**Kick-off: substation inspection robot**

A regional grid utility is tendering for four-wheel robots that patrol its outdoor high-voltage yards. Staff now walk them to read gauges and look for hot joints. The robot works to a timetable from a hut, carries a zoom camera and a thermal camera, and returns to charge.

- Volume: 300 a year.
- Size, including anything that moves: 1,100 mm long, 600 mm wide, 900 mm high. At most 85 kg, so that four people can lift it into a van.
- Ground: gravel and paving, 20° ramps, duct covers 70 mm high between the wheels. It must turn round on a 1.2 m path and reach 1 m/s on the level.
- Running time: 5 hours.
- Cameras: both are given, each within 60 x 60 x 100 mm. Aim on any bearing, from 25° below the horizon to 80° above. Return to a stored aim within 0.3°, and hold it without power.
- Weather: IP55; frost at -10 °C to sun at 40 °C. The zoom camera must see in rain and frost.
- Dock, already installed: two sprung contacts 48 mm apart, 205 mm above the floor, on an arm 200 mm long. It charges a 25.6 V battery at 12 A.
- Safety: emergency stop to ISO 13850, at least 600 mm above ground. It stops when it touches something, and can then be pushed by hand.
- Service: the tender scores this. Two fitters with hand tools exchange the battery within an hour. Wearing parts are catalogue types.
- Cost: USD 20,000 to build, with USD 60,000 of tooling in all.

We have our own machining, sheet-metal, welding, painting, electronics and assembly shops. Regular suppliers do forging, moulding in plastic and rubber, castings of all kinds, extrusion, thermoforming, springs, gears, printing and stamping.

The designer's answer:

### What the yard asks of each wheel

I size the drives at the full 85 kg (834 N), and take 25° for the 20° ramp. With 300 mm tyres the slope needs 834 × sin 25° × 0.15 / 4 = 13 N·m a wheel. Turning on the spot may need more, depending on the layout. A lift by four people puts about 210 N on each handle.

### Turning round on a 1.2 m path

Steered front wheels lose. With a 360 mm wheelbase and 35° of lock, the front corner sweeps a circle of over 1.8 m. Four fixed, driven wheels turn the robot about its middle. The farthest point, the rear bumper's edge, is 492 mm out, so the circle is 984 mm.

The price is scrubbing. At a friction of 0.7 the tyres resist with at most 834 × 0.7 × 0.18 = 105 N·m. Four wheels at 197 mm overcome that with 133 N each, or 20 N·m. This sets the continuous rating. A wheelbase shorter than the 394 mm track keeps it down.

The tub's floor is 90 mm up and its lowest screw heads 86 mm. The rear bumper's underside, 134 mm up and 312 mm behind the axle, clears the foot of a 25.8° slope.

### Two drives across a 280 mm tub

Two 147 mm servo motors end to end are already 294 mm long, so in-line drives cannot fit. Each motor stands upright on a right-angle 40:1 planetary reducer. It gives 0.63 × 40 × 0.9 = 22.7 N·m at 75 rpm, which is 1.18 m/s. The driver limits the peak to 40 N·m, under the reducer's 44. The 0.6 N·m motor brakes hold at least 24 N·m at the wheel, against 13.

Scrubbing also pushes each tyre sideways with about 146 N at 150 mm from the axle. The reducer should not carry that. A stub axle of 420 stainless runs in two 6205 bearings in its own flanged housing, and the reducer's shaft only turns it by a key. The outer bearing sees about 1.3 kN, against a static rating near 7.8 kN.

### Five hours within 85 kg

A 25.6 V, 60 Ah lithium iron phosphate pack holds 1,536 Wh, or 307 W for five hours. The control side takes 6.8 A at most, 174 W. Rolling on gravel at 1 m/s takes 834 × 0.08 / 0.6 = 111 W. Lead-acid at 35 Wh/kg would weigh 44 kg instead of 14.5 and break the mass limit.

The pack lies on the tub's floor between the axles. A tray on four posts above it carries the computer, network switch, converter and control board.

### Aiming two cameras and holding them there

The cameras sit in two tubes, one on each end of a hollow tilt shaft through a central head. This keeps them near balance, and their leads run inside the shaft. At its widest the turning head sweeps about 515 mm.

A planetary drive would need a brake to hold its aim. I use a worm and a 60-tooth wheel behind a 2:1 belt, 120:1 in all, on each axis. The lead angle is atan(1/18) = 3.2°, which locks above a friction of 0.056.

| Axis | Needed | Given |
|---|---|---|
| Pan, 60°/s | 11.4 kg at 0.15 m, brought to speed in 0.3 s: 0.9 N·m, plus seal drag and wind | 0.14 × 120 × 0.36 = 6 N·m |
| Tilt, 30°/s | 6.5 kg, 30 mm off the axis: 1.9 N·m | 0.20 × 120 × 0.36, rated 8 N·m |

At the 12 N·m peak the teeth push the worm with 12 / 0.03 = 400 N. Preloaded flanged bearings in milled carriers take it: with the preload, 555 N at most against 690 allowed. The pan turns on a matched angular contact pair, the tilt on two 6005 bearings. Encoders on the output shafts see past belt and gears. The mesh backlash of 0.07 mm at 30 mm radius is 0.13°.

### Leads through an endless pan

A limited pan would have to unwind during a tour, so an eighteen-way slip ring hangs under the spindle. Its leads must turn with the head and not rub on the fixed bore. A printed nylon tube hangs from the pan drive's carrier, surrounds the leads and turns the ring's rotor by two flats.

### Keeping water out and heat moving

The tub is welded from 3 mm aluminium 5052 with a 6 mm ring round its top, so only its openings need seals. A foam wedge closes the joint to the shell. Lip seals guard wheels, pan and tilt, and a skirt on the head overlaps the neck below it. The zoom window has a wiper and a clear heating film. A fan stirs the sealed air against the tub's walls.

### Processes that fit the tooling sum

An injection mould for a 710 mm shell could take the whole USD 60,000. The shell is vacuum-formed ASA on one raised tool. All its sides lean, and the sonar recesses are separate tubes because the tool has no slides.

Pan base and both head housings are A356 sand castings with 1 to 1.5° of draft on their walls, milled where they seat something or must clear the tilt drive. The camera tubes are sawn from one 6063 extrusion, whose die is cheap and gives pads, slots and screw bosses at once. Most sheet parts are laser-cut and bent, which needs no tooling. Motors, reducers, worms, bearings and lip seals are bought types.

### Seeing, stopping and pushing

A laser scanner on the nose and fourteen sonars slow the robot near obstacles. Each bumper carries a pressure-sensitive edge. A tower at the rear holds the radio, and the stop button at 739 mm. On the turning head the button's circuit would have to pass the slip ring. Button and edges act on one safety relay. A key switch releases the brakes for pushing.

### Assembly and service

Electrics and wheel drives go into the open tub first, then battery and tray. Head, tower and shell are built as one deck. Steel bridges under the shell carry head, tower and handles, so the plastic carries none of them. The deck is held by eight level screws through the tub's sides and three in the nose. Hollow jacks take up the play before the eight are tightened. To reach the battery, fitters undo these, lift the deck on its slack leads, unplug deck and tray, and take off the tray by four screws. A wheel comes off by five bolts.

### Check against the brief

The model below still lacks the changes I call for under stopping on touch and wearing parts. Those for touch hold up its release, as do the sums still due below.

- **Size:** met; 942 mm long, 797 high, 515 wide with the head turning.
- **Mass:** about 70 kg estimated; to be weighed. Handles, bridges and lugs are still to be calculated for the lift.
- **Turning:** met by geometry, 984 mm.
- **Covers:** met, 86 mm clear.
- **Speed:** the drives give 1.18 m/s on the level; its safe use is to be tested with the scanner called for under stopping on touch.
- **Ramps:** met by torque, holding and bumper clearance. Above 18° I limit speed to 0.2 m/s, because hard braking downhill lifts the rear wheels.
- **Five hours:** to be tested. The sum for level gravel is 285 W against 307, which leaves little for ramps, turns and a cold or aged pack. Before release I must work out a whole tour on such a pack, and enlarge it if it falls short.
- **Camera sizes:** met; over a width of 60 mm each tube leaves 72 mm of height above the camera's mounting plate, and 131 mm of length from tilt axis to front cap.
- **Bearing:** missed by the pan alone, since the tower and, for low aims, the rear of the deck hide a sector behind. The robot turns to see there. Will the buyer accept that? If not, head, tower and stop button need a new layout: within 900 mm the head cannot rise far enough to look 25° down over a button 600 mm up on the tower.
- **Tilt:** met, 30° below to 90° above; the stops lie 3° beyond.
- **Stored aim:** to be tested.
- **Holding without power:** to be tested under vibration, because the worm's locking depends on friction. An axis that creeps needs a brake.
- **IP55, frost, rain on the window:** to be tested.
- **Heat:** I estimate the inside air 15 K above ambient without sun, with a computer good for 70 °C. Sun is to be tested. A heat balance with sun and the drives' losses must come first.
- **Dock:** met for fit and current; the contacts are 48 mm apart and 205 mm up, with 15 A diodes for the 12 A. The contact faces lie 132 mm inside the bumper's edge, within the arm's 200. Below 0 °C the pack must not be charged; it needs a heater unless the buyer keeps the hut warmer.
- **Emergency stop:** height met, 739 mm; yellow background met; function to be tested. The bare dark tower would not give the red button the yellow background that ISO 13850 asks for. A yellow film 52 mm across is therefore stuck on round it, and shows 6 mm beyond the button's 40 mm head on every side.
- **Stopping on touch:** missed at the robot's sides, above the bumpers and at the turning head, which have no edges; to be tested at the bumpers. This is the weakest point. The edge is only 8 mm thick, so an obstacle that scanner and sonars both miss at full speed is struck hard. Edges on the same relay must also cover the sides, the body above the bumpers and the head. The head's edges cannot avoid the slip ring, so the head's 0.7 A supply must give up two of its four ways there; one way carries 2 A. For 1 m/s a safety-rated scanner must stop the robot before contact; where it cannot, speed must be held to what the edges can absorb.
- **Pushing by hand:** to be tested.
- **Battery exchange:** to be timed.
- **Catalogue wearing parts:** met for tyres, bearings, lip seals, belts, worms and motors; missed for the slip ring, whose rotor is ordered with two flats, for the charge contacts, which are made to drawing, and for the flat gaskets, which are cut to shape. The contacts must give way to a catalogue type. The torque tube's foot must grip a stock ring's round stub, to be tested against the ring's drag. Will the buyer accept gaskets cut from catalogue sheet?
- **Cost:** not costed; both sums, and the shop hours for 300 a year, are due before release. Formed shell, sand castings, laser-cut sheet and bought drives serve both sums.

design.py (build123d, millimetres) builds the pieces and their assembly, and ends with product, the parts list, where each made piece names the folder of its shop programs. Its other words: bodies: what moves as one, the first standing still; joins: how the copies of a body hold; joints: a tree, each at 0 in the pose drawn; stops: copies that meet at the end of a range; couples: gears, screws, belts and cables; rolls: how it runs on the floor; cables: drawn only; order: each copy with the way it comes from, and how far; show: about six seconds of the product at work; along: threaded on before the wire is fixed; bends: pressed aside as the other moves; yearly: how many are made in a year; spec: the ratings, loads, sizes and flows of such a product; drives: what moves each axis; tools: tool points with their payload; unit: two parts of one bought reducer or screw. Part 1 of 6:

FILE: design.py
"""Four-wheel substation inspection robot: skid-steered tub, blue shell, pan-tilt head with two cameras.

The robot faces -y; +x is its left side.
"""
from functools import cache
from math import acos, atan, atan2, cos, degrees, hypot, pi, radians, sin, tan

from build123d import *


# ---------------------------------------------------------------- fasteners
PITCH = {3: 0.5, 4: 0.7, 5: 0.8, 6: 1, 8: 1.25, 10: 1.5}
CLEAR = {3: 3.4, 4: 4.5, 5: 5.5, 6: 6.6, 8: 9, 10: 11}
TAP_DRILL = {3: 2.5, 4: 3.3, 5: 4.2, 6: 5, 8: 6.8, 10: 8.5}
COUNTERBORE = {3: 6.5, 4: 8, 5: 9.5}
CLINCH_HOLE = {3: 4.2, 4: 5.4, 5: 6.4, 6: 8.7}
GLAND_HOLE = 12.5
GASKET_FREE, GASKET_T = 1.2, 1  # flat seals as cut and as fitted: 17% squeeze
THIN_FOAM_FREE, GASKET_STOP = 1.5, (5.3, 10)  # wide flat seals are closed-cell EPDM foam, squeezed a third down to a steel ring at each screw
GASKET_STOP_HOLE = GASKET_STOP[1] - 0.3  # on an upright wall the foam holds its rings until the screws are in
FOAM_FREE, FOAM_T = 3, 2  # closed-cell EPDM foam under thin covers: 33% squeeze
CORD, CORD_SEAT_W, CORD_SEAT_H = 1.5, 2, 1.2  # O-rings in the mouth of a bore: 20% squeeze
RUBBER_GRIP, GROMMET_GRIP = 0.3, 2  # what a lip seal's case or a bush is over size, and a sealing grommet
PRESS = 0.01  # the grip of a bearing's seat (k6, N7), which a shoulder and a clip back up; a dowel's hole has twice that
SPRING_BITE = 0.15  # a disc spring is drawn so far into what it presses on
CIRCLIP_GROOVE_D, CIRCLIP_GROOVE_W, CIRCLIP_T = 23.9, 1.3, 1.2  # DIN 471 on 25
DOWEL_D, DOWEL_L, DOWEL_SEAT, DOWEL_ROOM, DOWEL_SLIP_D = 4, 12, 5, 8, 4.05  # pressed in its seat, sliding in its mate


def ring_of(d, count, start=0):
    return [(d / 2 * cos(radians(start + 360 * k / count)), d / 2 * sin(radians(start + 360 * k / count))) for k in range(count)]


def grid(x, y, centre=(0, 0)):
    """Four places, x and y to each side of the centre."""
    return [(centre[0] + i * x, centre[1] + j * y) for i in (-1, 1) for j in (-1, 1)]


def pair(x, y):
    return [(-x, y), (x, y)]


# ---------------------------------------------------------------- wheels
TYRE_D, TYRE_W, HALF_BASE, HALF_TRACK = 300, 90, 180, 197
AXLE_Z = TYRE_D / 2
RIM_T, RIM_BEND_R, RIM_BORE = 3, 4, 40.2
RIM_LINE = [(RIM_BORE / 2, 0), (59, 0), (75.4, 19), (76.2, 33.5), (85, 36)]  # the tyre's side; 6 inch bead seat
VALVE_D, VALVE_AT = 8, 0.5
WHEEL_BOLTS = ring_of(85, 5, 96)
RIM_STUDS, RIM_NUT_ROOM = ring_of(76, 5, 132), 15  # close the split rim; their nuts lie inside the hub's flange, out of reach
HUB_D, HUB_T, HUB_BOSS_D, HUB_L = 104, 8, 40, 20
HUB_X = HALF_TRACK - RIM_T - HUB_T
END_WASHER_D, END_WASHER_T, WHEEL_WASHER_T = 36, 6, 1.6  # the end washer spans the hub's bore, clear of the axle; its bolt is tightened to 25 N m

# ---------------------------------------------------------------- tub
TUB_T, TUB_BEND_R, TUB_W, TUB_CORNER = 3, 4, 143, 20  # W and L are half sizes, here and for most large bodies below
TUB_FRONT, TUB_REAR, TUB_BOTTOM, TUB_TOP = -296, 338, 90, 309
TUB_Y, TUB_L, TUB_H = (TUB_FRONT + TUB_REAR) / 2, (TUB_REAR - TUB_FRONT) / 2, TUB_TOP - TUB_BOTTOM
FLOOR_Z, WALL_X = TUB_BOTTOM + TUB_T, TUB_W - TUB_T
RING_T, RING_INSET, RING_LEDGE, RING_CORNER_R, RING_STEP = 6, 8, 2, 6, (5, 8.5)
DECK_Z = TUB_TOP + RING_T
SEAL_W, SEAL_TIP_W = 6, 2.4  # foam wedge on the ring's edge, squeezed a third by the shell's skirt
WELD_GAP = 0.5  # ears of the floor fill its corners and are welded all round
LAMP_X, LAMP_Z, LAMP_D, LAMP_THREAD, LAMP_L = 96, 257, 46, 25, 30
BOND_SCREWS = [(8, 268), (42, 268)]  # on the left side, for earthing leads
SCANNER_Z, SCANNER_W, SCANNER_BODY_H, SCANNER_H, SCANNER_AXIS = 170, 45, 80, 120, 66
SCANNER_NECK_W, SCANNER_RIB, SCANNER_RIB_PITCH = 31, (10, 20, 6), 17  # three ribs on each side behind the window
SCANNER_PLUG_Z, SCANNER_PLUG_L, SCANNER_PLUG_HOLE = 42, 18, 16
SCANNER_SCREWS = grid(32, 24, (0, SCANNER_PLUG_Z))
VISOR_T, VISOR_W, VISOR_H, VISOR_REACH = 3, 48, 127, 111
SWITCH_X, SWITCH_Z, SWITCH_HOLE, SWITCH_L = 72, 264, 22.5, 42  # 22 mm panel switches
CONTACT_Z, CONTACT_X, CONTACT_D, CONTACT_T, CONTACT_STUD, CONTACT_PLAIN = 205, 24, 32, 5, 40, 18
CONTACT_BLOCK, CONTACT_BOSS, CONTACT_SCREW_X, CONTACT_HOLE = (132, 52, 16), (84, 32, 6), 55, 8.2
CONTACT_THREAD_L, CONTACT_NUT_T = 12, 6.8  # two nuts a stud, to take a lug between them

# ---------------------------------------------------------------- bumpers
BUMPER_T, BUMPER_BEND_R, BUMPER_ROOT_W, BUMPER_W, BUMPER_DROP = 4, 5, 115, 236, 50
BUMPER_REACH, BUMPER_ARC_R, BUMPER_ROOT_L, BUMPER_TIP_Y, BUMPER_ARC = 146, 415, 14, 64, 68
BUMPER_TOP = {"front": 162, "rear": 156}  # both clear the foot of a 25 degree slope
BUMPER_HOLE_DROP, BUMPER_SCREW_X, BUMPER_GLAND_HOLE = 35, (-98, -36, 36, 98), 20
RAIL_T, RAIL_H, RAIL_HOLE, EDGE_T = 3, 18, 6, 8
GUSSET_X, GUSSET_L = 66, 100

# ---------------------------------------------------------------- wheel drives
SHAFT_D = 25  # axles, spindle and tilt shaft
PAD_D, PAD_T, PAD_RECESS = 104, 14, 3
PAD_SCREWS, PAD_THREAD_L = ring_of(78, 6)[1:3], 8  # hold a drive on the wall until its bearing housing is on
REDUCER_X, REDUCER_L, REDUCER_SPIGOT, REDUCER_SHAFT_D, REDUCER_SHAFT_L, REDUCER_RATIO = WALL_X - PAD_T, 108, 40, 14, 32, 40
REDUCER_SCREWS, REDUCER_SCREW_SEAT = ring_of(52, 4, 45), 5.5  # 60 frame planetary output face
SERVO_SIDE, SERVO_L, SERVO_RISE, SERVO_FLANGE_T = 60, 147, 58, 8
SERVO_SCREWS = ring_of(70, 4, 45)  # 60 frame servo face
COLLAR_D, COLLAR_Z, COLLAR_SCREW_X = 30, (-18, -6), 10  # on the reducer's input
SERVO_X = REDUCER_X - REDUCER_L + SERVO_SIDE / 2 + 1
AXLE_BEARING_D, AXLE_BEARING_W, AXLE_SPACER_L = 52, 15, 10  # 6205
HOUSING_X, HOUSING_D, HOUSING_L, HOUSING_FLANGE_D, HOUSING_FLANGE_T = WALL_X - PAD_RECESS, 66, 48, 102, 7
HOUSING_SEAT_L = 2 * AXLE_BEARING_W + AXLE_SPACER_L
HOUSING_SCREWS = ring_of(80, 6, 30)
HOUSING_GROOVE_D, HOUSING_GROOVE_W, HOUSING_GROOVE_DEPTH = 92, 2.7, 1.5  # O-ring 90 x 2, outside the screws
AXLE_SEAL_D, AXLE_COLLAR_D, LIP_SEAL_W = 47, 32, 7  # lip seal 32 x 47 x 7, greased behind its dust lip; the stainless collar is hardened to 50 HRC and ground
AXLE_SEAT_D, AXLE_NOSE, CHIP_ROOM_D, CHIP_ROOM_L = SHAFT_D + PRESS, 4, 19, 4  # ground to k6
AXLE_X = HOUSING_X - AXLE_NOSE
AXLE_L, AXLE_BORE_L, AXLE_KEYWAY_L, AXLE_THREAD_L = HUB_X + HUB_L - 0.5 - AXLE_X, 27, 21, 18
HUB_KEY, REDUCER_KEY, HEAD_KEY = (8, 7, 16), (5, 5, 25), (6, 6, 12)  # DIN 6885: width, height, length
KEY_SEAT, KEY_WAY = {8: 4, 5: 3, 6: 3.5}, {8: 3.3, 5: 2.3, 6: 2.8}  # depth in shaft and hub
HUB_KEY_X, REDUCER_KEY_X = HUB_X + HUB_L / 2, AXLE_X + 10

# ---------------------------------------------------------------- battery and electrics
BATTERY_W, BATTERY_L, BATTERY_H = 118, 142, 160
GRIP_WELL, GRIP_BAR, GRIP_Y = (110, 70, 36), (16, 10), 90  # two handles sunk in its lid
BATTERY_RAIL_L, BATTERY_RAIL_LEG, THIN_T = 160, 20, 2
POST_D, POST_THREAD_L, POSTS = 12, 14, grid(BATTERY_W + 6.5, 90)
PAD_FOAM, PAD_SQUEEZE, BATTERY_PAD_X = (24, 240, 6), 2, 104
POST_L = BATTERY_H + PAD_FOAM[2] - PAD_SQUEEZE
TRAY_Z, TRAY_W, TRAY_L, TRAY_LIP = FLOOR_Z + POST_L, 134, 140, 14
UNITS = {  # on the tray: centre, size, screw places, sockets on top
    "Computer": ((-38, -66), (150, 116, 54), grid(48, 44), [(x, 48) for x in (-50, -26, -2, 22, 46, 64)]),
    "Network switch": ((82, -76), (64, 96, 28), [(0, -36), (0, 36)], [(x, y) for x in (-16, 16) for y in (-30, 0, 30)]),
    "Converter": ((76, 8), (76, 56, 26), pair(28, 0), [(-28, 16), *pair(16, -16), (28, 16)]),
    "Inertial unit": ((0, 18), (40, 32, 20), pair(13, 0), [(0, 6)]),
    "Fan": ((-66, 28), (60, 25, 68), pair(24, 0), [(0, 0)]),  # blows along the computer's fins and stirs the sealed tub's air against its walls
}
SOCKET = (13, 11, 4)
BOARD_T, BOARD_R, STANDOFF_L = 1.6, 3, 8
FAN_D, FAN_HUB_D, FAN_Z = 56, 24, 33
CONTROL_BOARD, CONTROL_BOARD_AT, CONTROL_BOARD_HOLES = (210, 80), (0, 86), grid(100, 35) + grid(34, 35)
CONTROL_PLUGS = {"supply": (-87, 30), "battery": (-66, 30), "sonars": (-50, 30), "drives": (-16, 30), "signals": (3, 30), "safety": (19, 30), "charge": (72, 30), "brake switch": (88, 30),
                 "scanner": (-88, -30), "right lamp": (-79, -30), "left lamp": (-70, -30), "fan": (-61, -30), "computer": (-48, -30), "head": (8, -30), "converter": (60, -30), "regulator": (79, -30)}
DRIVER, DRIVER_Y, DRIVER_Z, DRIVER_SCREWS = (70, 150, 34), 274, 205, grid(26, 65)
DRIVER_SOCKETS, DRIVER_MOTOR_SOCKETS = [(0, y) for y in (-44, -14, 12, 30, 45)], pair(18, -17)
CONTACTOR_AT, FUSE_AT, COMBINER_AT, REGULATOR_AT = FLOOR_PLACES = [(42, 268), (-42, 268), (2, 268), (44, -250)]
REGULATOR, REGULATOR_SOCKET = (70, 66, 30), (20, 0)  # the tub's floor cools it
FLOOR_UNIT_SCREWS, COMBINER, COMBINER_SOCKETS = [(0, -26), (0, 26)], (30, 66, 18), {"hand": (0, -22), "battery": (0, -7), "board": (0, 8), "dock": (0, 23)}
RELAY, RELAY_Z, RELAY_SCREWS = (100, 76, 24), 266, pair(36, 10)
RELAY_SOCKETS = {"board": (12, 22), "stop": (-12, 22), "contactor": (16, -16), "left": (36, -16), "right": (-36, -16), "signals": (2, 5), "front edge": (36, 22), "rear edge": (-4, -16)}
FUSE_WAY_X, FUSE_STUD_Y, FUSE_H = 12, 22, 28

# ---------------------------------------------------------------- shell
SHELL_Y, SHELL_Z, SHELL_H, SHELL_T, SHELL_LEAN, SHELL_EDGE_R, SHELL_CORNER_R = 30, 312, 82, 3, 40, 6, 10
SHELL_W, SHELL_L, NOSE_W, SHOULDER_Y, HUMP_TOP_Y = 175, 355, 118, 280, 134
WAIST_W, WAIST_TOP_W, WAIST_L, WAIST_TOP_L, WAIST_H = 180, 155, 129, 124, 61
LEAN = tan(radians(SHELL_LEAN))
WAIST_LEAN = degrees(atan((WAIST_W - WAIST_TOP_W) / WAIST_H))
HUMP_Y = 200  # pan axis and tower, from the shell's middle
PLATE_Z, PLATE_T, PLATE_INNER_Y, PLATE_SCREWS, DECK_HOLE = SHELL_Z + SHELL_H + GASKET_T, 8, 70, grid(86, 34), 70
# A frame of closed-cell EPDM foam runs round each plate's hole and screws, near the hump's stiff edge. 220 N squeeze it by a third, 28 to 38% over the scatter of the shell's wall.
PLATE_FOAM, PLATE_GROOVE_W, PLATE_GROOVE_DEPTH, PLATE_GROOVE_INSET, PLATE_GROOVE_Y, PLATE_GROOVE_R = 6, 7, 3, 8, 47.5, 10
SLEEVE_D, SLEEVE_WALL, SLEEVE_L, SLEEVE_HOLE, SONAR_L = 36, 2, 32, 36.2, 16  # the recesses are sleeves, as the forming tool has no slides
SONAR_H, SONAR_PITCH, SIDE_SONAR_H, SIDE_SONAR_Y = 42, 65, 31, 78
HANDLE_D, HANDLE_SPAN, HANDLE_RISE, HANDLE_BEND_R, HANDLE_H, HANDLE_THREAD_L = 10, 80, 32, 15, 26, 12
FACET_SCREW_H = 64
NOSE_SCREW_H, NOSE_SCREWS = 16, [(k * SONAR_PITCH, 0) for k in (-1, 0, 1)]
NOSE_BRACKET_W, NOSE_BRACKET_H, NOSE_BRACKET_FOOT = 80, 21, 26
SHELL_SPACER_D, SHELL_SPACER_HOLE = 14, 14.2  # take the screws of plates and handles past the plastic and the gaskets
VENT_T, VENT_RISE, VENT_W, VENT_H, VENT_PITCH, VENT_COUNT, VENT_HOLE = 1.5, 72, 106, 21, 24, 8, 10
MEMBRANE_D, MEMBRANE_T = 16, 0.3  # behind each vent
BRIDGE_T, BRIDGE_W, BRIDGE_FLARE = 2, 54, 74
DECK_SCREW_Z, DECK_SCREW_Y = 298, {"front": (-66, 46), "rear": (-66, -8)}  # level through the tub's sides, where a driver passes over the tyres
LUG_W, LUG_DROP, LUG_TOE, LUG_TOE_ANGLE, LUG_PLAY = 16, 9, 8, 45, 2  # bent, chamfered toes lead the bridges' lugs into the ring's notches, with this play on every side
LUG_X = WALL_X - LUG_PLAY
JACK_D, JACK_PITCH, JACK_L, JACK_KEY = 12, 1, 8, 8  # hollow screws in the tub's sides are run up to the lugs; the deck screws clamp through them, free by 1.5 each way

# ---------------------------------------------------------------- tower
TOWER_W, TOWER_L, TOWER_H, TOWER_T, TOWER_BEND_R, TOWER_RETURN_X = 55, 48, 380, 2, 3, 34
TOWER_Z = PLATE_Z + PLATE_T
TOWER_FOOT_T, TOWER_FOOT_SCREWS, TOWER_CABLE_HOLE = 8, ring_of(54, 4, 45), 28
TOWER_LEADS = {"charger": (7, 3, 6), "radio": (-4, 4, 5), "speaker": (4, -6, 3), "sound": (-4, -6, 3), "stop": (-9, -2, 4)}  # place and size in the grommet
DRAIN_D, DRAIN_Z, GROMMET_RISE = 6, 10, 8  # condensate leaves at the level of the tower's foot, and the cables' grommet stands above it
TOWER_CAP_T, TOWER_CAP_PLUG, TOWER_CAP_CHAMFER, TOWER_CAP_SCREW_Z, TOWER_CAP_POCKET, TOWER_CAP_ROOF = 12, 16, 6, 9, (74, 70), 6
TOWER_CAP_Z, TOWER_CAP_THREAD_L = TOWER_H + FOAM_T, 11
BACK_SCREWS, BACK_STOP_D = [(x, 24 + 83 * k) for x in (-42, 42) for k in range(5)], 8  # a ring at each screw fixes the foam's squeeze
SPEAKER, SPEAKER_Z, SPEAKER_SCREWS = (72, 56, 20), 78, pair(26, 0)
LEAD_HOLE, LEAD_SPIGOT_D, LEAD_SPIGOT_L = 16, 14, 12  # loudspeaker and radio take their leads through a spigot with a sealing ring
MICROPHONE_X, MICROPHONE_D, MICROPHONE_L, MICROPHONE_THREAD_L = -20, 6, 52, 8
RADIO, RADIO_Z, RADIO_SCREWS = (62, 68, 80), 256, grid(22, 25)
ANTENNA_Y, SOCKET_AT = 54, (26, 238)
STICK_AT, STICK_D, STICK_L, STICK_OUT = (26, 268), 10, 92, 9  # the radio's second antenna, on the left side
STOP_BUTTON_AT = (12, 336)  # in the open on the tower's right side, 739 above the ground
STOP_FIELD, STOP_FIELD_T = (31, 52), 0.3  # yellow film round the button's seal, within the flat of the tower's side

# ---------------------------------------------------------------- head; z from the underside of the pan housing
PAN_Y, BASE_Z, HEAD_Z = SHELL_Y - HUMP_Y, TOWER_Z + GASKET_T, 469
BASE_W, BASE_BODY_W, BASE_FLANGE_T, BASE_H, BASE_SCALLOP_R, BASE_BOLTS = 70, 67, 8, 48, 21, grid(56, 56)
BASE_NECK_D, BASE_NECK_H, BASE_WELL_D, BASE_SEAT_H, BASE_ROOF_H, BASE_SPOT_D = 88, 62, 74, 43, 35, 12
BASE_PORTS, BASE_PORT_SPOT, BASE_PORT_FACE = [(-16, 27), (12, 20)], 20, 66
EARTH_AT, EARTH_SPOT = (-26, 18), 12  # the head's earth screw, on the left side
BASE_DOWELS = [(58, 40), (-58, -40)]
WELL_DRAINS, WELL_DRAIN_Z, WELL_DRAIN_R, DRAIN_POINT = (90, 180, 270), BASE_SEAT_H - 1, 35, 1.8  # from the well's floor out to both sides and the rear, 9 under the turning seal cap
CAST_WALL, DRAFT = 5, 1.5  # the upright faces of the castings lean for the sand
HEAD_W, CHIN_L, CHIN_H, HEAD_L, SEAM_Z, HEAD_H, CROWN_R = 83, 89, 46, 103, 58, 175, 62
HEAD_FLOOR, HEAD_PAD_Z, HEAD_PAD_D, HEAD_PAD_SEAT, HEAD_SIDE_T, HEAD_CORNER = 6, 9, 12, 4, 7, (63, 66)
HEAD_SCREWS, HEAD_DOWELS, HEAD_SCREW_SEAT = grid(72, 75), [(72, 90), (-72, -90)], 34
SKIRT_D, SKIRT_BORE, SKIRT_H = 122, 110, 13
HEAD_BEARING_D, HEAD_BEARING_W = 47, 12  # 6005 for tilt; for pan a matched pair of 7005, ring on ring, so that the locknut closes them to the preload ground into them
PAN_HUB_D, PAN_HUB_Z, PAN_SHOULDER_D, PAN_SHOULDER_T = 63, -3, 40, 3
SEAL_CAP_SPIGOT_L = 5  # centres the seal and keeps the outer rings in their seat
PAN_BEARING_Z = PAN_HUB_Z + SEAL_CAP_SPIGOT_L
PAN_SEAT_Z = PAN_BEARING_Z + 2 * HEAD_BEARING_W
PAN_HUB_TOP = PAN_SEAT_Z + PAN_SHOULDER_T
SEAL_CAP_D, SEAL_CAP_T, PAN_SEAL_D, SPINDLE_COLLAR_D = 66, 8, 42, 30  # lip seal 30 x 42 x 7
SEAL_CAP_SCREWS, ENCODER_SCREWS = ring_of(57, 4, 45), ring_of(54, 3, 60)
ENCODER_D, ENCODER_T, ENCODER_SLEEVE_L = 60, 8, 14
SPINDLE_Z, SPINDLE_FLANGE_D, SPINDLE_FLANGE_T, SPINDLE_PILOT_D, SPINDLE_PILOT_L = BASE_Z + BASE_SEAT_H - HEAD_Z, 68, 7, 46, 5
SPINDLE_SCREWS, SLIP_RING_SCREWS, SLIP_RING_THREAD_L, CABLE_BORE = ring_of(58, 4, 45), ring_of(35, 3, 90), 6.5, 14
SLIP_ROTOR_D, SLIP_ROTOR_L, SLIP_ROTOR_FLATS = 8, 9, 6.5
SPINDLE_SEAT_D, SPINDLE_DOWEL_R, SPINDLE_DOWEL_L = SHAFT_D + PRESS, 29, 8  # ground to k6; the dowel keeps the pan's zero
SPINDLE_THREAD_L, SPINDLE_RELIEF_D, SPINDLE_RELIEF_L, LOCKNUT_T = 10, 22.6, 3, 9  # M25 x 1.5 for a KMK 5 locknut

# Worm drives of pan and tilt
MODULE, WHEEL_TEETH, WORM_PD, BACKLASH, PRESSURE_ANGLE = 1, 60, 18, 0.07, 20
WORM_LEAD, WORM_CENTRES = pi * MODULE, (MODULE * WHEEL_TEETH + WORM_PD) / 2
WHEEL_D, WHEEL_FACE, WHEEL_L, WHEEL_HUB_D = 63, 10, 18, 42
WORM_L, WORM_HUB_D, WORM_HUB_L, WORM_PIN_D, WORM_PIN_L = 22, 15, 8, 3, 14
WORM_PIN_Z = (WORM_L + WORM_HUB_L) / 2
JOURNAL_D, WORM_BEARING_D, WORM_BEARING_W, WORM_BEARING_LIP = 8, 22, 7, 1.5  # F608
CHEEK_IN, CHEEK_OUT, CARRIER_FLOOR, MOTOR_SLOT_W, CARRIER_THREAD_L = 22, 30, 6, 6, 9
WORM_FACE_Z = CHEEK_OUT + WORM_BEARING_LIP  # the bearings' outer faces, and the shaft's shoulder
# The locknut (4 N m) clamps its washer on the shoulder, past the balls. Two disc springs behind the clip preload the bearings with 140 N for tilt and 120 N for pan:
# no end float up to 3.5 N m at the wheel, and at its peak of 12 N m 555 N at most on a bearing (690 allowed) and on the clip (800).
WORM_SPRING, WORM_SPRING_H = (16, 8.2, 0.4), 0.6  # DIN 2093 C 16, 0.9 high when free
CLIP_Z, CLIP_GROOVE_D, CLIP_GROOVE_W, CLIP_T = WORM_FACE_Z + 2 * WORM_SPRING_H, 7.6, 0.9, 0.8  # DIN 471 on 8
WORM_ENDS, WORM_WASHER_T, WORM_RELIEF_D, WORM_RELIEF_L = (-42, 49), 1.6, 4.6, 1.5
WORM_THREAD_END = -WORM_FACE_Z - WORM_RELIEF_L + 0.5
STEPPER_SIDE, STEPPER_L, STEPPER_SPIGOT, STEPPER_SCREWS = 42, 40, 22, grid(15.5, 15.5)  # NEMA 17
BELT_CENTRES, BELT_W, PULLEY_Z, PULLEY_L, PULLEY_SCREW_Z = 39.5, 6, 34, 15, 10.5  # belt 140-2GT
BELT_TRAVEL, STEPPER_SLOT_W = 1, 3.5  # the motor slides each way to tension its belt
SHIM_T = 0.5  # sets the tilt mesh; the pan carrier slides on its screws
SMALL_PULLEY_D, LARGE_PULLEY_D = 12.22, 24.96  # 2GT, 20 and 40 teeth
PAN_WHEEL_Z = PAN_SEAT_Z + ENCODER_SLEEVE_L
PAN_WORM_Z = PAN_WHEEL_Z + WHEEL_FACE / 2
SPINDLE_TOP = PAN_WHEEL_Z + WHEEL_L + SPINDLE_THREAD_L
TILT_Z, TILT_POSE, TILT_WHEEL_X = 120, 4, 54
TILT_WORM_Z = TILT_Z - WORM_CENTRES
PAN_KEY_Z, TILT_KEY_X, WHEEL_SCREW_Z = PAN_WHEEL_Z + 7, TILT_WHEEL_X - 6, (WHEEL_FACE + WHEEL_L) / 2
CARRIERS = {  # seen along the worm, y up: way to the motor, outline, screws across
    "pan": (125, [(-33, HEAD_PAD_Z - PAN_WORM_Z), (3, HEAD_PAD_Z - PAN_WORM_Z), (15, -12), (15, 27), (-1, 54), (-44, 54), (-44, 14)], (-27, -2)),
    "tilt": (270, [(-20, HEAD_PAD_Z + SHIM_T - TILT_WORM_Z), (20, HEAD_PAD_Z + SHIM_T - TILT_WORM_Z), (20, -18), (14, 6), (7, 15), (-7, 15), (-14, 6), (-20, -18)], (-13, 13)),
}
CHEEK_MID = (CHEEK_IN + CHEEK_OUT) / 2
CARRIER_SCREWS = [(s * CHEEK_MID, WORM_CENTRES - x) for s in (-1, 1) for x in CARRIERS["pan"][2]] + [(TILT_WHEEL_X + x, s * CHEEK_MID) for s in (-1, 1) for x in CARRIERS["tilt"][2]]
TROUGH_TOP, MOTOR_WINDOW_R = -6, 4  # a trough under the tilt worm ties its carrier's tall cheeks together
CARRIER_DOWELS = [(0, -14), (0, 14)]  # keep the tilt worm in its wheel's plane
TILT_DOWELS = [(TILT_WHEEL_X + x, y) for x, y in CARRIER_DOWELS]
DRIVE_RELIEF, DRIVE_RELIEF_DEPTH = (20, 80, 7), 14  # milled in the tilt housing's side: the drive clears it by 3, and the cast faces by 4
DRIVE_RELIEF_X = HEAD_W - CAST_WALL - DRIVE_RELIEF[0] / 2
HEAD_BOARD, HEAD_BOARD_Z, HEAD_BOARD_HOLES = (116, 100), 72, grid(53, 45) + [(0, -45), (0, 45)]
HEAD_PLUGS = {"motors": (-7, 8), "supply": (3, 8), "bus": (13, 8), "left line": (-10, 22), "right line": (10, 22), "tilt motor": (-22, 18), "pan motor": (-22, 4), "tilt encoder": (39, 19),
              "pan encoder": (0, -34), "left supply": (-20, 42), "left video": (-10, 42), "right video": (10, 42), "right supply": (20, 42), "heater": (28, 42), "wiper": (38, 42)}
BRACKET_Y, BRACKET_FOOT, BRACKET_SCREWS = -80, 28, pair(40, -62)

# The torque tube hangs from the pan carrier down the spindle's bore, round the slip ring's leads; the fork in its foot turns the rotor by its flats, and floats on them
TORQUE_D, TORQUE_BORE, TORQUE_MOUTH_R, TORQUE_ROOT_R, TORQUE_PLAY, TORQUE_LEAD_IN = 12.5, 10.5, 3, 1, 0.2, 1
TORQUE_Z, FORK_LIFT, FORK_L = SPINDLE_TOP + 2, 1.5, 5.5
TORQUE_L = TORQUE_Z - (SPINDLE_Z - SPINDLE_PILOT_L + FORK_LIFT)
TORQUE_ARM_T, TORQUE_HUB_W, TORQUE_RIB = 4, 11, (3, 4)  # the rib lies between the carrier's cheeks
LEDGE_H, LEDGE_L, LEDGE_SCREW_X = TORQUE_Z - PAN_WORM_Z, max(x for x, _ in CARRIERS["pan"][1]), 10  # the arm's seat on each cheek, from the worm's axis
TORQUE_SCREWS, LEDGE_THREAD_L, TORQUE_WASHER_T = pair(CHEEK_MID, WORM_CENTRES - LEDGE_SCREW_X), 9, 0.5
BUNDLE_D, BUNDLE_RISE, SADDLE, SADDLE_Y = 10, 12, (14, 10, 8.5), -24  # the leads are tied down on a saddle, so that nothing pulls at the rotor
TIE_W, TIE_T, TIE_HEAD = 2.5, 1, 4.5

# Tilt shaft
CARTRIDGE_FACE_X, CARTRIDGE_IN_X, CARTRIDGE_D, CARTRIDGE_FLANGE_D, CARTRIDGE_FLANGE_T, CARTRIDGE_SHOULDER = 79.5, 62, 62, 84, 7.5, 4
CARTRIDGE_SCREWS, CARTRIDGE_SPOT_D, CARTRIDGE_BOSS_D, CARTRIDGE_BOSS_X = ring_of(73, 4, 45), 86, 82, 72.5
TILT_BEARING_X = CARTRIDGE_IN_X + CARTRIDGE_SHOULDER
# The left bearing locates shaft and wheel: between two circlips a disc spring presses wheel, spacer and inner ring together with 100 N, against 55 N from the mesh.
WHEEL_SPRING, WHEEL_SPRING_H = (39.6, 25.5, 0.5), 0.7  # 1.3 high when free
WHEEL_SPACER_X = TILT_WHEEL_X + WHEEL_FACE / 2
WHEEL_CLIP_X = WHEEL_SPACER_X - WHEEL_L - WHEEL_SPRING_H
CABLE_WINDOW, WINDOW_BUSH_T = (12, 32), 1
TILT_MIDDLE, TILT_SWING = 30, 63  # a pin in each tube meets the ends of a groove in its cartridge, 3 degrees beyond the working -30 to +90
STOP_R, STOP_PIN_D, STOP_PIN_L, STOP_PIN_SEAT, STOP_GROOVE_W, STOP_GROOVE_DEPTH = 28, 5, 10, 5, 5.5, 3.5
SCREW_SEAT_D, SCREW_SEAT_DEPTH = 6.2, 2  # each block's set screw enters the shaft

# ---------------------------------------------------------------- camera tubes; z along the line of sight, y up
TUBE_X, TUBE_R, TUBE_WALL, TUBE_KNEE, TUBE_KEEL_W, TUBE_KEEL = 146, 57, 3, -32, 31, -65
TUBE_BACK, TUBE_NOSE, TUBE_PAD_X, TUBE_GROOVE = -108, 130, 49.5, (1.5, 0.8)
TUBE_PORTS, TUBE_PORT_D, TUBE_THREAD_L = pair(42, 26) + pair(39, -43), 10, 12
CAP_T, HOOD_REACH, WINDOW_D, WINDOW_T, WINDOW_CLEAR, CAP_SCREW_SEAT = 10, 34, 76, 3, 70, 5.5
REAR_CAP_T, REAR_CAP_R, REAR_POCKET, REAR_SCREW_SEAT = 26, 20, (72, 18), 10
LENS_D, LENS_T, LENS_RING_T = 54, 2, 6
SLED_TOP, SLED_T, SLED_W = -28, 2, 52
SLED_POST_D, SLED_POST_L, SLED_POST_THREAD_L, TOMMY_HOLE = 20, SLED_TOP - SLED_T - TUBE_KEEL - TUBE_WALL, 10, 3  # hold the sled to the keel and pass its heat
BLOCK, BLOCK_SPIGOT_D, BLOCK_SCREWS, BLOCK_SCREW_SUNK = (64, 40, 16), 35, grid(23, 12), 2.4
BLOCK_THREAD_L, BLOCK_CORD, BLOCK_GLAND_D, BLOCK_GLAND_L, BLOCK_LEAD_IN = 11.5, 4, 31.4, 6.5, 0.9  # O-ring 25 x 4 ahead of the keyway
BACKUP_RING_T = 1.5  # closes the O-ring's gland, against a circlip
BLOCK_X, BLOCK_SPIGOT_L = TUBE_X - TUBE_PAD_X + GASKET_T, TUBE_R - TUBE_PAD_X + GASKET_T
TILT_SHAFT_L, BLOCK_KEY_X, BLOCK_MOUTH_X = BLOCK_X + BLOCK[2], BLOCK_X + BLOCK[2] / 2, BLOCK_X - BLOCK_SPIGOT_L
CAMERA_Z, CAMERA_SCREWS, VIDEO, VIDEO_Z, VIDEO_SCREWS = 60, grid(15, 16), (44, 56, 40), -72, pair(14, 0)
KEEL_SCREWS = [(0, CAMERA_Z), (0, VIDEO_Z)]
HEATER_D, HEATER_T = 68, 0.3  # a clear film on the glass's inner face
WIPER_AT, WIPER_L, WIPER_PARK, WIPER_SWEEP = (-43, -16), 66, 20, 95
WIPER_NOSE_D, WIPER_EAR_W, WIPER_EAR_T, WIPER_MOTOR_SCREWS = 6, 8, 3, [(0, 11), (0, 19)]  # the motor's nose centres it, and two screws in its ear fix the park angle
WIPER_THREAD_L = 6.5
WIPER_SHAFT_D, WIPER_FLAT, WIPER_SCREW_Z, WIPER_PRESS = 3, 1, 3.8, 0.2  # the blade is pressed on the glass
WIPER_HEEL, WIPER_LEAF, WIPER_PIVOT_Z = 12, (4, 0.4), 4.8  # the leaf is bent 3.5 further than it sits, and presses the blade's middle with 1 N

CUT = Mode.SUBTRACT
LOW = (Align.CENTER, Align.CENTER, Align.MIN)


# ================================================================ features that many pieces share
def block(xs, ys, zs, mode=Mode.ADD):
    with Locations((sum(xs) / 2, sum(ys) / 2, sum(zs) / 2)):
        Box(xs[1] - xs[0], ys[1] - ys[0], zs[1] - zs[0], mode=mode)


def bosses(d, zs, at=((0, 0),), on=Plane.XY, mode=Mode.ADD):
    with Locations(*[Location(on) * Pos(x, y, min(zs)) for x, y in at]):
        Cylinder(d / 2, abs(zs[1] - zs[0]), align=LOW, mode=mode)


def holes(d, zs, at=((0, 0),), on=Plane.XY):
    bosses(d, zs, at, on, CUT)


def cones(d, zs, at=((0, 0),), draft=DRAFT, mode=Mode.ADD):
    """Drafted bosses or pockets of a casting: d across at zs[0], narrowing toward zs[1]."""
    h = abs(zs[1] - zs[0])
    with Locations(*[Location((x, y, zs[0]), (0 if zs[1] > zs[0] else 180, 0, 0)) for x, y in at]):
        Cone(d / 2, d / 2 - h * tan(radians(draft)), h, align=LOW, mode=mode)


def blind_depth(d, depth):
    return depth + 2 * PITCH[d]


def tapped(d, depth, at, on):
    """Blind threads that go down from the plane, with the drill's run-out below them."""
    holes(d, (-depth, 0), at, on)
    holes(TAP_DRILL[d], (-blind_depth(d, depth), 0), at, on)


def countersunk(d, depth, at, on, sunk=0):
    """Clearance holes for ISO 10642 heads that go down from the plane."""
    holes(CLEAR[d], (-depth, 0), at, on)
    holes(2.5 * d, (0.125 * d - sunk, 1), at, on)
    with Locations(*[Location(on) * Pos(x, y, -sunk - 1.125 * d) for x, y in at]):
        Cone(0, 1.25 * d, 1.25 * d, align=LOW, mode=CUT)


def chamfered(points):
    """A closed outline; a third number on a point is the chamfer of that corner."""
    out = []
    for before, p, after in zip(points[-1:] + points[:-1], points, points[1:] + points[:1]):
        here = Vector(*p[:2])
        out += [here + (Vector(*q[:2]) - here).normalized() * p[2] for q in (before, after)] if len(p) > 2 else [here]
    return [(v.X, v.Y) for v in out]


def outline(points, r=0):
    with BuildSketch() as s:
        with BuildLine():
            Polyline(*chamfered(points), close=True)
        make_face()
        if r:
            fillet(s.vertices(), r)
    return s.sketch


def rounded(w, h, r):
    with BuildSketch() as s:
        RectangleRounded(w, h, r)
    return s.sketch


def prism(sketch, zs, on=Plane.XY, mode=Mode.ADD):
    extrude(on.offset(zs[0]) * sketch, amount=zs[1] - zs[0], dir=on.z_dir, mode=mode)


def turned(points, mode=Mode.ADD):
    """Revolves (radius, z, chamfer) points about z."""
    revolve(Plane.XZ * outline(points), Axis.Z, mode=mode)


def beside(points, d, closed=True):
    """The line that runs d to the left of the points, with sharp corners."""
    p = [Vector(*q) for q in points]
    normals = [(b - a).normalized().rotate(Axis.Z, 90) for a, b in zip(p, p[1:] + p[:1])]
    pairs = zip(normals[-1:] + normals[:-1], normals) if closed else zip(normals[:1] + normals[:-1], normals[:-1] + normals[-2:-1])
    return [((v := q + (m + n) * (d / (1 + m.dot(n)))).X, v.Y) for q, (m, n) in zip(p, pairs)]


def folded(points, t, r):
    """Section of a bent sheet: one face follows the points, the metal lies on their left; r is the inner radius."""
    other = beside(points, t, closed=False)
    with BuildSketch() as s:
        add(outline(points + other[::-1]))
        for a, b, c, inner in zip(points, points[1:], points[2:], other[1:]):
            left = (b[0] - a[0]) * (c[1] - b[1]) > (b[1] - a[1]) * (c[0] - b[0])
            for corner, radius in ((b, r + t * left), (inner, r + t * (not left))):
                fillet(s.vertices().sort_by_distance((*corner, 0))[0], radius)
    return s.sketch


def cord_seat(d, on):
    """Room for an O-ring in the mouth of a bore that goes down from the plane."""
    holes(d + 2 * CORD_SEAT_W, (-CORD_SEAT_H, 0), on=on)


def gasket(sketch, *openings, t=GASKET_FREE):
    """A flat seal as cut; each opening is a diameter and its places."""
    with BuildPart() as p:
        prism(sketch, (0, t))
        for d, at in openings:
            holes(d, (0, t), at)
    return p.part


def keyseat(key, z, d=SHAFT_D, way=1):
    """Seat of a DIN 6885 key along a shaft on z, on its +x side (way -1: its -x side)."""
    with BuildSketch() as s:
        SlotOverall(key[2], key[0])
    prism(s.sketch, (d / 2 - KEY_SEAT[key[0]], d / 2 + 1), Plane((0, 0, z), (0, 0, 1), (way, 0, 0)), CUT)


def keyway(key, zs, d=SHAFT_D):
    """Keyway of a DIN 6885 key in a bore on z, on its +x side."""
    block((0, d / 2 + KEY_WAY[key[0]]), (-key[0] / 2, key[0] / 2), zs, CUT)


def facing(origin, x_dir, z_dir):
    return Plane(origin, x_dir, z_dir)


def under(z):
    """The plane of an underside: places keep their x, and their y is turned round."""
    return Plane((0, 0, z), (1, 0, 0), (0, 0, -1))


def flipped(points):
    return [(x, -y) for x, y in points]


def shifted(points, by):
    return [(x + by[0], y + by[1]) for x, y in points]


# ================================================================ tub
def end_wall_line():
    """Outer face of an end wall from above; its middle is the origin and the tub lies toward +y."""
    return [(-TUB_W, TUB_CORNER), (TUB_CORNER - TUB_W, 0), (TUB_W - TUB_CORNER, 0), (TUB_W, TUB_CORNER)]


def axle_faces():
    """The pan's outside at each axle."""
    return [level_plane(side * TUB_W, y - TUB_Y, AXLE_Z - TUB_BOTTOM, 90 * side) for y in (-HALF_BASE, HALF_BASE) for side in (1, -1)]


def lug_places():
    """The deck's lugs along each side, from the shell's middle."""
    return [way * (y - HUMP_Y) for end, way in (("front", 1), ("rear", -1)) for y in DECK_SCREW_Y[end]]


def jack_faces():
    """The pan's outside at each lug."""
    return [level_plane(side * TUB_W, y + SHELL_Y - TUB_Y, DECK_SCREW_Z - TUB_BOTTOM, 90 * side) for y in lug_places() for side in (1, -1)]


def make_tub_pan():
    side_l = TUB_L - TUB_CORNER - TUB_T * sin(radians(45))
    flat_w, end_l = WALL_X - TUB_BEND_R, TUB_L - TUB_T
    (nose_w, _), (knee_x, _) = beside(end_wall_line(), TUB_T, closed=False)[2:]
    tongue = [(flat_w, side_l - 1), (flat_w, side_l + WELD_GAP), (knee_x - 2 * WELD_GAP, side_l + WELD_GAP), (nose_w - WELD_GAP, end_l)]
    with BuildPart() as p:
        prism(folded([(-TUB_W, TUB_H), (-TUB_W, 0), (TUB_W, 0), (TUB_W, TUB_H)], TUB_T, TUB_BEND_R), (-side_l, side_l), Plane.XZ)
        for way in (-1, 1):
            prism(outline([(x, way * y) for x, y in tongue + [(-x, y) for x, y in tongue[::-1]]]), (0, TUB_T))
        across = (-TUB_W - 1, TUB_W + 1)
        for y in (-HALF_BASE, HALF_BASE):
            axle = (y - TUB_Y, AXLE_Z - TUB_BOTTOM)
            holes(HOUSING_D + 0.6, across, [axle], Plane.YZ)
            holes(CLEAR[6], across, shifted(HOUSING_SCREWS, axle), Plane.YZ)
        for plane in axle_faces():
            countersunk(3, TUB_T, PAD_SCREWS, plane)
        for plane in jack_faces():
            holes(JACK_D, (-TUB_T, 0), on=plane)
        holes(CLEAR[4], across, shifted(DRIVER_SCREWS, (DRIVER_Y - TUB_Y, DRIVER_Z - TUB_BOTTOM)), Plane.YZ)
        holes(CLINCH_HOLE[5], (WALL_X, TUB_W), shifted(BOND_SCREWS, (-TUB_Y, -TUB_BOTTOM)), Plane.YZ)
        holes(CLEAR[6], (0, TUB_T), shifted(POSTS, (0, -TUB_Y)))
        holes(CLEAR[4], (0, TUB_T), [place for x, y in FLOOR_PLACES for place in shifted(FLOOR_UNIT_SCREWS, (x, y - TUB_Y))])
    return p.part


def end_wall(end):
    """The bent blank of an end wall with its bumper holes; gives the plane of its outer face, z from the ground."""
    face, z = facing((0, 0, -TUB_BOTTOM), (1, 0, 0), (0, -1, 0)), BUMPER_TOP[end] - BUMPER_HOLE_DROP
    prism(folded(end_wall_line(), TUB_T, TUB_BEND_R), (0, TUB_H))
    holes(CLINCH_HOLE[6], (-TUB_T, 0), [(x, z) for x in BUMPER_SCREW_X], face)
    holes(GLAND_HOLE, (-TUB_T, 0), [(0, z)], face)
    return face


def make_front_wall():
    with BuildPart() as p:
        face = end_wall("front")
        holes(LAMP_THREAD + 0.5, (-TUB_T, 0), pair(LAMP_X, LAMP_Z), face)
        holes(CLEAR[5], (-TUB_T, 0), shifted(SCANNER_SCREWS, (0, SCANNER_Z)), face)
        holes(SCANNER_PLUG_HOLE, (-TUB_T, 0), [(0, SCANNER_Z + SCANNER_PLUG_Z)], face)
    return p.part


def make_rear_wall():
    with BuildPart() as p:
        face = end_wall("rear")
        holes(SWITCH_HOLE, (-TUB_T, 0), pair(SWITCH_X, SWITCH_Z), face)
        holes(CLEAR[4], (-TUB_T, 0), shifted(RELAY_SCREWS, (0, RELAY_Z)), face)
        holes(CLEAR[5], (-TUB_T, 0), pair(CONTACT_SCREW_X, CONTACT_Z), face)
        prism(Pos(0, CONTACT_Z) * contact_window(), (-TUB_T, 0), face, CUT)
    return p.part


def deck_line():
    """The deck ring's edge, which the shell's skirt overlaps."""
    (nose_w, nose_y), (side_x, shoulder_y) = beside(hump_line(), RING_INSET)[:2]
    quarter = [(nose_w, nose_y), (side_x, shoulder_y), (side_x, RING_STEP[0] - WAIST_L), (WAIST_W - RING_INSET + 1, RING_STEP[1] - WAIST_L)]
    half = quarter + flipped(quarter)[::-1]
    return half + [(-x, y) for x, y in half[::-1]]


def make_deck_ring():
    w, l = WALL_X - RING_LEDGE, TUB_L - TUB_T - RING_LEDGE
    with BuildPart() as p:
        prism(outline(deck_line(), RING_CORNER_R), (0, RING_T))
        prism(outline([(x, y + TUB_Y - SHELL_Y, TUB_CORNER - 2) for x, y in ((-w, -l), (w, -l), (w, l), (-w, l))], 3), (0, RING_T), mode=CUT)
        for y in lug_places():
            block((-WALL_X, WALL_X), (y - LUG_W / 2 - LUG_PLAY, y + LUG_W / 2 + LUG_PLAY), (0, RING_T), CUT)
    return p.part


def make_deck_seal():
    edge = outline(deck_line(), RING_CORNER_R)
    with BuildPart() as p:
        for z, w in ((0, SEAL_W), (SHELL_Z - TUB_TOP, SEAL_W), (RING_T, SEAL_TIP_W)):
            with BuildSketch(Plane.XY.offset(z)):
                add(edge)
                offset(amount=w)
        loft(ruled=True)
        prism(edge, (0, RING_T), mode=CUT)
    return p.part

def make_bumper_plate():
    centre = BUMPER_ARC_R - BUMPER_REACH
    tip = centre - (BUMPER_ARC_R ** 2 - BUMPER_W ** 2) ** 0.5
    with BuildPart() as p:
        with BuildSketch(Plane.XY.offset(-BUMPER_T)) as s:
            with BuildLine():
                Polyline((-BUMPER_W, tip), (-BUMPER_W, -BUMPER_TIP_Y), (-BUMPER_ROOT_W, -BUMPER_ROOT_L), (BUMPER_ROOT_W, -BUMPER_ROOT_L), (BUMPER_W, -BUMPER_TIP_Y), (BUMPER_W, tip))
                ThreePointArc((BUMPER_W, tip), (0, -BUMPER_REACH), (-BUMPER_W, tip))
            make_face()
            fillet([v for v in s.vertices() if abs(v.X) > BUMPER_ROOT_W + 1], 3)
        extrude(amount=BUMPER_T)
        prism(folded([(0, -BUMPER_DROP), (0, 0), (-BUMPER_ROOT_L, 0)], BUMPER_T, BUMPER_BEND_R), (-BUMPER_ROOT_W, BUMPER_ROOT_W), Plane.YZ)
        holes(CLEAR[6], (0, BUMPER_T), [(x, -BUMPER_HOLE_DROP) for x in BUMPER_SCREW_X], Plane.XZ)
        holes(BUMPER_GLAND_HOLE, (0, BUMPER_T), [(0, -BUMPER_HOLE_DROP)], Plane.XZ)
    return p.part


def bumper_bow(section):
    """Sweeps a (radius, z) section along the bumper's arc, whose centre is the origin."""
    start = Plane.XZ.rotated((0, 0, -90 - BUMPER_ARC / 2))
    revolve(start * section, Axis.Z, BUMPER_ARC)


def make_bumper_rail():
    with BuildPart() as p:
        bumper_bow(outline([(BUMPER_ARC_R - RAIL_T, 0), (BUMPER_ARC_R, 0), (BUMPER_ARC_R, RAIL_H), (BUMPER_ARC_R - RAIL_T, RAIL_H)]))
        holes(RAIL_HOLE, (BUMPER_ARC_R - 5, BUMPER_ARC_R + 1), [(0, RAIL_H / 2)], Plane.XZ)
    return p.part


def make_safety_edge():
    h = RAIL_H + BUMPER_T
    with BuildPart() as p:
        bumper_bow(outline([(BUMPER_ARC_R, 0), (BUMPER_ARC_R + EDGE_T, 0, 3), (BUMPER_ARC_R + EDGE_T, h, 3), (BUMPER_ARC_R, h)]))
    return p.part


def make_gusset():
    h = BUMPER_DROP - BUMPER_T - 2
    with BuildPart() as p:
        prism(outline([(0, 0, BUMPER_BEND_R + 1), (-GUSSET_L, 0), (-GUSSET_L, -6), (-6, -h), (0, -h)]), (0, BUMPER_T))
    return p.part


def make_scanner_bracket():
    with BuildPart() as p:
        prism(folded([(0, 0), (0, VISOR_H), (-VISOR_REACH, VISOR_H)], VISOR_T, TUB_BEND_R), (-VISOR_W, VISOR_W), Plane.YZ)
        fillet(p.edges().filter_by(Axis.Z).group_by(Axis.Y)[0], 40)
        holes(CLEAR[5], (0, VISOR_T), SCANNER_SCREWS, Plane.XZ)
        holes(SCANNER_PLUG_HOLE, (0, VISOR_T), [(0, SCANNER_PLUG_Z)], Plane.XZ)
    return p.part


def nose_gasket(w, h):
    return gasket(Pos(0, h / 2) * rounded(2 * w, h, 3), (GASKET_STOP_HOLE, SCANNER_SCREWS), (SCANNER_PLUG_HOLE, [(0, SCANNER_PLUG_Z)]), t=THIN_FOAM_FREE)


def make_scanner_gasket():
    return nose_gasket(SCANNER_W, SCANNER_BODY_H)


def make_bracket_gasket():
    return nose_gasket(VISOR_W, VISOR_H - TUB_BEND_R)


def contact_window():
    return rounded(CONTACT_BOSS[0] + 0.6, CONTACT_BOSS[1] + 0.6, 6)


def make_contact_gasket():
    return gasket(rounded(*CONTACT_BLOCK[:2], 8) - contact_window(), (GASKET_STOP_HOLE, pair(CONTACT_SCREW_X, 0)), t=THIN_FOAM_FREE)


def make_contact_block():
    with BuildPart() as p:
        prism(rounded(*CONTACT_BLOCK[:2], 8), (0, CONTACT_BLOCK[2]))
        prism(rounded(*CONTACT_BOSS[:2], 6), (-CONTACT_BOSS[2], 0))
        holes(CONTACT_HOLE, (-CONTACT_BOSS[2], CONTACT_BLOCK[2]), pair(CONTACT_X, 0))
        tapped(5, CONTACT_THREAD_L, pair(CONTACT_SCREW_X, 0), under(0))
    return p.part


def make_contact():
    with BuildPart() as p:
        turned([(0, -CONTACT_STUD), (4, -CONTACT_STUD, 1), (4, 0), (CONTACT_D / 2, 0, 0.3), (CONTACT_D / 2, CONTACT_T, 2), (0, CONTACT_T)])
    return p.part


def make_battery_rail():
    with BuildPart() as p:
        prism(folded([(0, BATTERY_RAIL_LEG), (0, 0), (BATTERY_RAIL_LEG, 0)], THIN_T, THIN_T), (-BATTERY_RAIL_L / 2, BATTERY_RAIL_L / 2), Plane.YZ)
    return p.part


def make_tray_post():
    with BuildPart() as p:
        turned([(0, 0), (POST_D / 2, 0, 0.5), (POST_D / 2, POST_L, 0.5), (0, POST_L)])
        for end in (under(0), Plane.XY.offset(POST_L)):
            tapped(6, POST_THREAD_L, [(0, 0)], end)
    return p.part


def unit_screws():
    return [place for centre, _, screws, _ in UNITS.values() for place in shifted(screws, centre)]


def make_tray():
    with BuildPart() as p:
        prism(folded([(-TRAY_L, TRAY_LIP), (-TRAY_L, 0), (TRAY_L, 0), (TRAY_L, TRAY_LIP)], THIN_T, THIN_T), (-TRAY_W, TRAY_W), Plane.YZ)
        holes(CLEAR[6], (0, THIN_T), POSTS)
        holes(CLEAR[4], (0, THIN_T), unit_screws())
        holes(CLINCH_HOLE[3], (0, THIN_T), shifted(CONTROL_BOARD_HOLES, CONTROL_BOARD_AT))
    return p.part


def make_battery_pad():
    with BuildPart() as p:
        prism(rounded(*PAD_FOAM[:2], 4), (0, PAD_FOAM[2]))
    return p.part


def board(size, places):
    with BuildPart() as p:
        prism(rounded(*size, BOARD_R), (0, BOARD_T))
        holes(3.2, (0, BOARD_T), places)
    return p.part


def make_control_board():
    return board(CONTROL_BOARD, CONTROL_BOARD_HOLES)


def make_head_board():
    return board(HEAD_BOARD, HEAD_BOARD_HOLES)


# ================================================================ wheel drives; z points outboard
def make_axle_pad():
    floor = PAD_T - PAD_RECESS
    with BuildPart() as p:
        turned([(REDUCER_SPIGOT / 2 + 0.02, 0, 0.5), (PAD_D / 2, 0, 0.5), (PAD_D / 2, PAD_T, 0.5), (HOUSING_D / 2, PAD_T, 0.5), (HOUSING_D / 2, floor), (REDUCER_SPIGOT / 2 + 0.02, floor)])
        holes(6, (0, PAD_T), HOUSING_SCREWS)
        tapped(3, PAD_THREAD_L, PAD_SCREWS, Plane.XY.offset(PAD_T))
        holes(CLEAR[5], (0, PAD_T), REDUCER_SCREWS)
        holes(COUNTERBORE[5], (REDUCER_SCREW_SEAT, PAD_T), REDUCER_SCREWS)
    return p.part


def make_bearing_housing():
    r, flange, back = HOUSING_D / 2, HOUSING_FLANGE_D / 2, PAD_RECESS + TUB_T
    with BuildPart() as p:
        turned([(AXLE_BEARING_D / 2, 0.2, 0.5), (r - 0.025, 0.2, 0.5), (r - 0.025, back), (flange, back, 0.5), (flange, back + HOUSING_FLANGE_T, 0.5), (r, back + HOUSING_FLANGE_T, 1),
                (r, HOUSING_L, 2), (AXLE_SEAL_D / 2, HOUSING_L, 0.8), (AXLE_SEAL_D / 2, HOUSING_SEAT_L), (AXLE_BEARING_D / 2, HOUSING_SEAT_L)])
        inner, outer = (HOUSING_GROOVE_D - HOUSING_GROOVE_W) / 2, (HOUSING_GROOVE_D + HOUSING_GROOVE_W) / 2
        turned([(inner, back), (outer, back), (outer, back + HOUSING_GROOVE_DEPTH), (inner, back + HOUSING_GROOVE_DEPTH)], CUT)
        holes(CLEAR[6], (back, back + HOUSING_FLANGE_T), HOUSING_SCREWS)
    return p.part


def spacer(d, bore, length):
    with BuildPart() as p:
        turned([(bore / 2, 0, 0.3), (d / 2, 0, 0.3), (d / 2, length, 0.3), (bore / 2, length, 0.3)])
    return p.part


def make_axle_spacer():
    return spacer(AXLE_BEARING_D - 0.3, 45, AXLE_SPACER_L)


def make_axle_sleeve():
    """Between the inner rings: the axle is pressed in against it, not against the balls."""
    return spacer(31, SHAFT_D + 0.1, AXLE_SPACER_L)


def make_end_washer():
    return spacer(END_WASHER_D, 10.5, END_WASHER_T)


def circlip_groove(z, way):
    """Groove for a DIN 471 ring whose working face is at z, on the side given by way."""
    far = z + way * CIRCLIP_GROOVE_W
    turned([(CIRCLIP_GROOVE_D / 2, z), (SHAFT_D, z), (SHAFT_D, far), (CIRCLIP_GROOVE_D / 2, far)], CUT)


def make_axle():
    r, collar, shoulder, hub = SHAFT_D / 2, AXLE_COLLAR_D / 2, AXLE_NOSE + HOUSING_SEAT_L, HUB_X - AXLE_X
    with BuildPart() as p:
        turned([(REDUCER_SHAFT_D / 2 + 0.01, 0, 0.5), (AXLE_SEAT_D / 2, 0, 0.8), (AXLE_SEAT_D / 2, shoulder), (collar, shoulder, 0.5), (collar, hub, 0.8), (r - 0.01, hub), (r - 0.01, AXLE_L, 0.8),
                (0, AXLE_L), (0, AXLE_BORE_L), (REDUCER_SHAFT_D / 2 + 0.01, AXLE_BORE_L)])
        circlip_groove(AXLE_NOSE, -1)
        holes(CHIP_ROOM_D, (AXLE_KEYWAY_L, AXLE_KEYWAY_L + CHIP_ROOM_L))  # chip room for the broach
        keyway(REDUCER_KEY, (0, AXLE_KEYWAY_L), REDUCER_SHAFT_D)
        keyseat(HUB_KEY, HUB_KEY_X - AXLE_X)
        tapped(10, AXLE_THREAD_L, [(0, 0)], Plane.XY.offset(AXLE_L))
    return p.part


def make_hub():
    with BuildPart() as p:
        turned([(SHAFT_D / 2, 0, 0.8), (HUB_D / 2, 0, 0.5), (HUB_D / 2, HUB_T, 0.5), (HUB_BOSS_D / 2, HUB_T), (HUB_BOSS_D / 2, HUB_L, 1), (SHAFT_D / 2, HUB_L, 0.5)])
        keyway(HUB_KEY, (0, HUB_L))
        holes(8, (0, HUB_T), WHEEL_BOLTS)
        holes(RIM_NUT_ROOM, (0, HUB_T), RIM_STUDS)
    return p.part


def valve_seat():
    """The valve's place on the rim's well, on the tyre's side; z points into the dish."""
    (r0, z0), (r1, z1) = RIM_LINE[1:3]
    return facing((-r0 - (r1 - r0) * VALVE_AT, 0, z0 + (z1 - z0) * VALVE_AT), (0, 1, 0), (z1 - z0, 0, r1 - r0))


def rim_dish(stud_hole):
    revolve(Plane.XZ * folded(RIM_LINE, RIM_T, RIM_BEND_R), Axis.Z)
    holes(CLEAR[8], (0, RIM_T), WHEEL_BOLTS)
    holes(stud_hole, (0, RIM_T), RIM_STUDS)


def make_rim_half():
    """The outer half, with the valve and the flush heads of the studs."""
    with BuildPart() as p:
        rim_dish(6)
        holes(VALVE_D, (-1, RIM_T + 1), on=valve_seat())
    return p.part


def make_inner_rim_half():
    with BuildPart() as p:
        rim_dish(CLEAR[6])
    return p.part
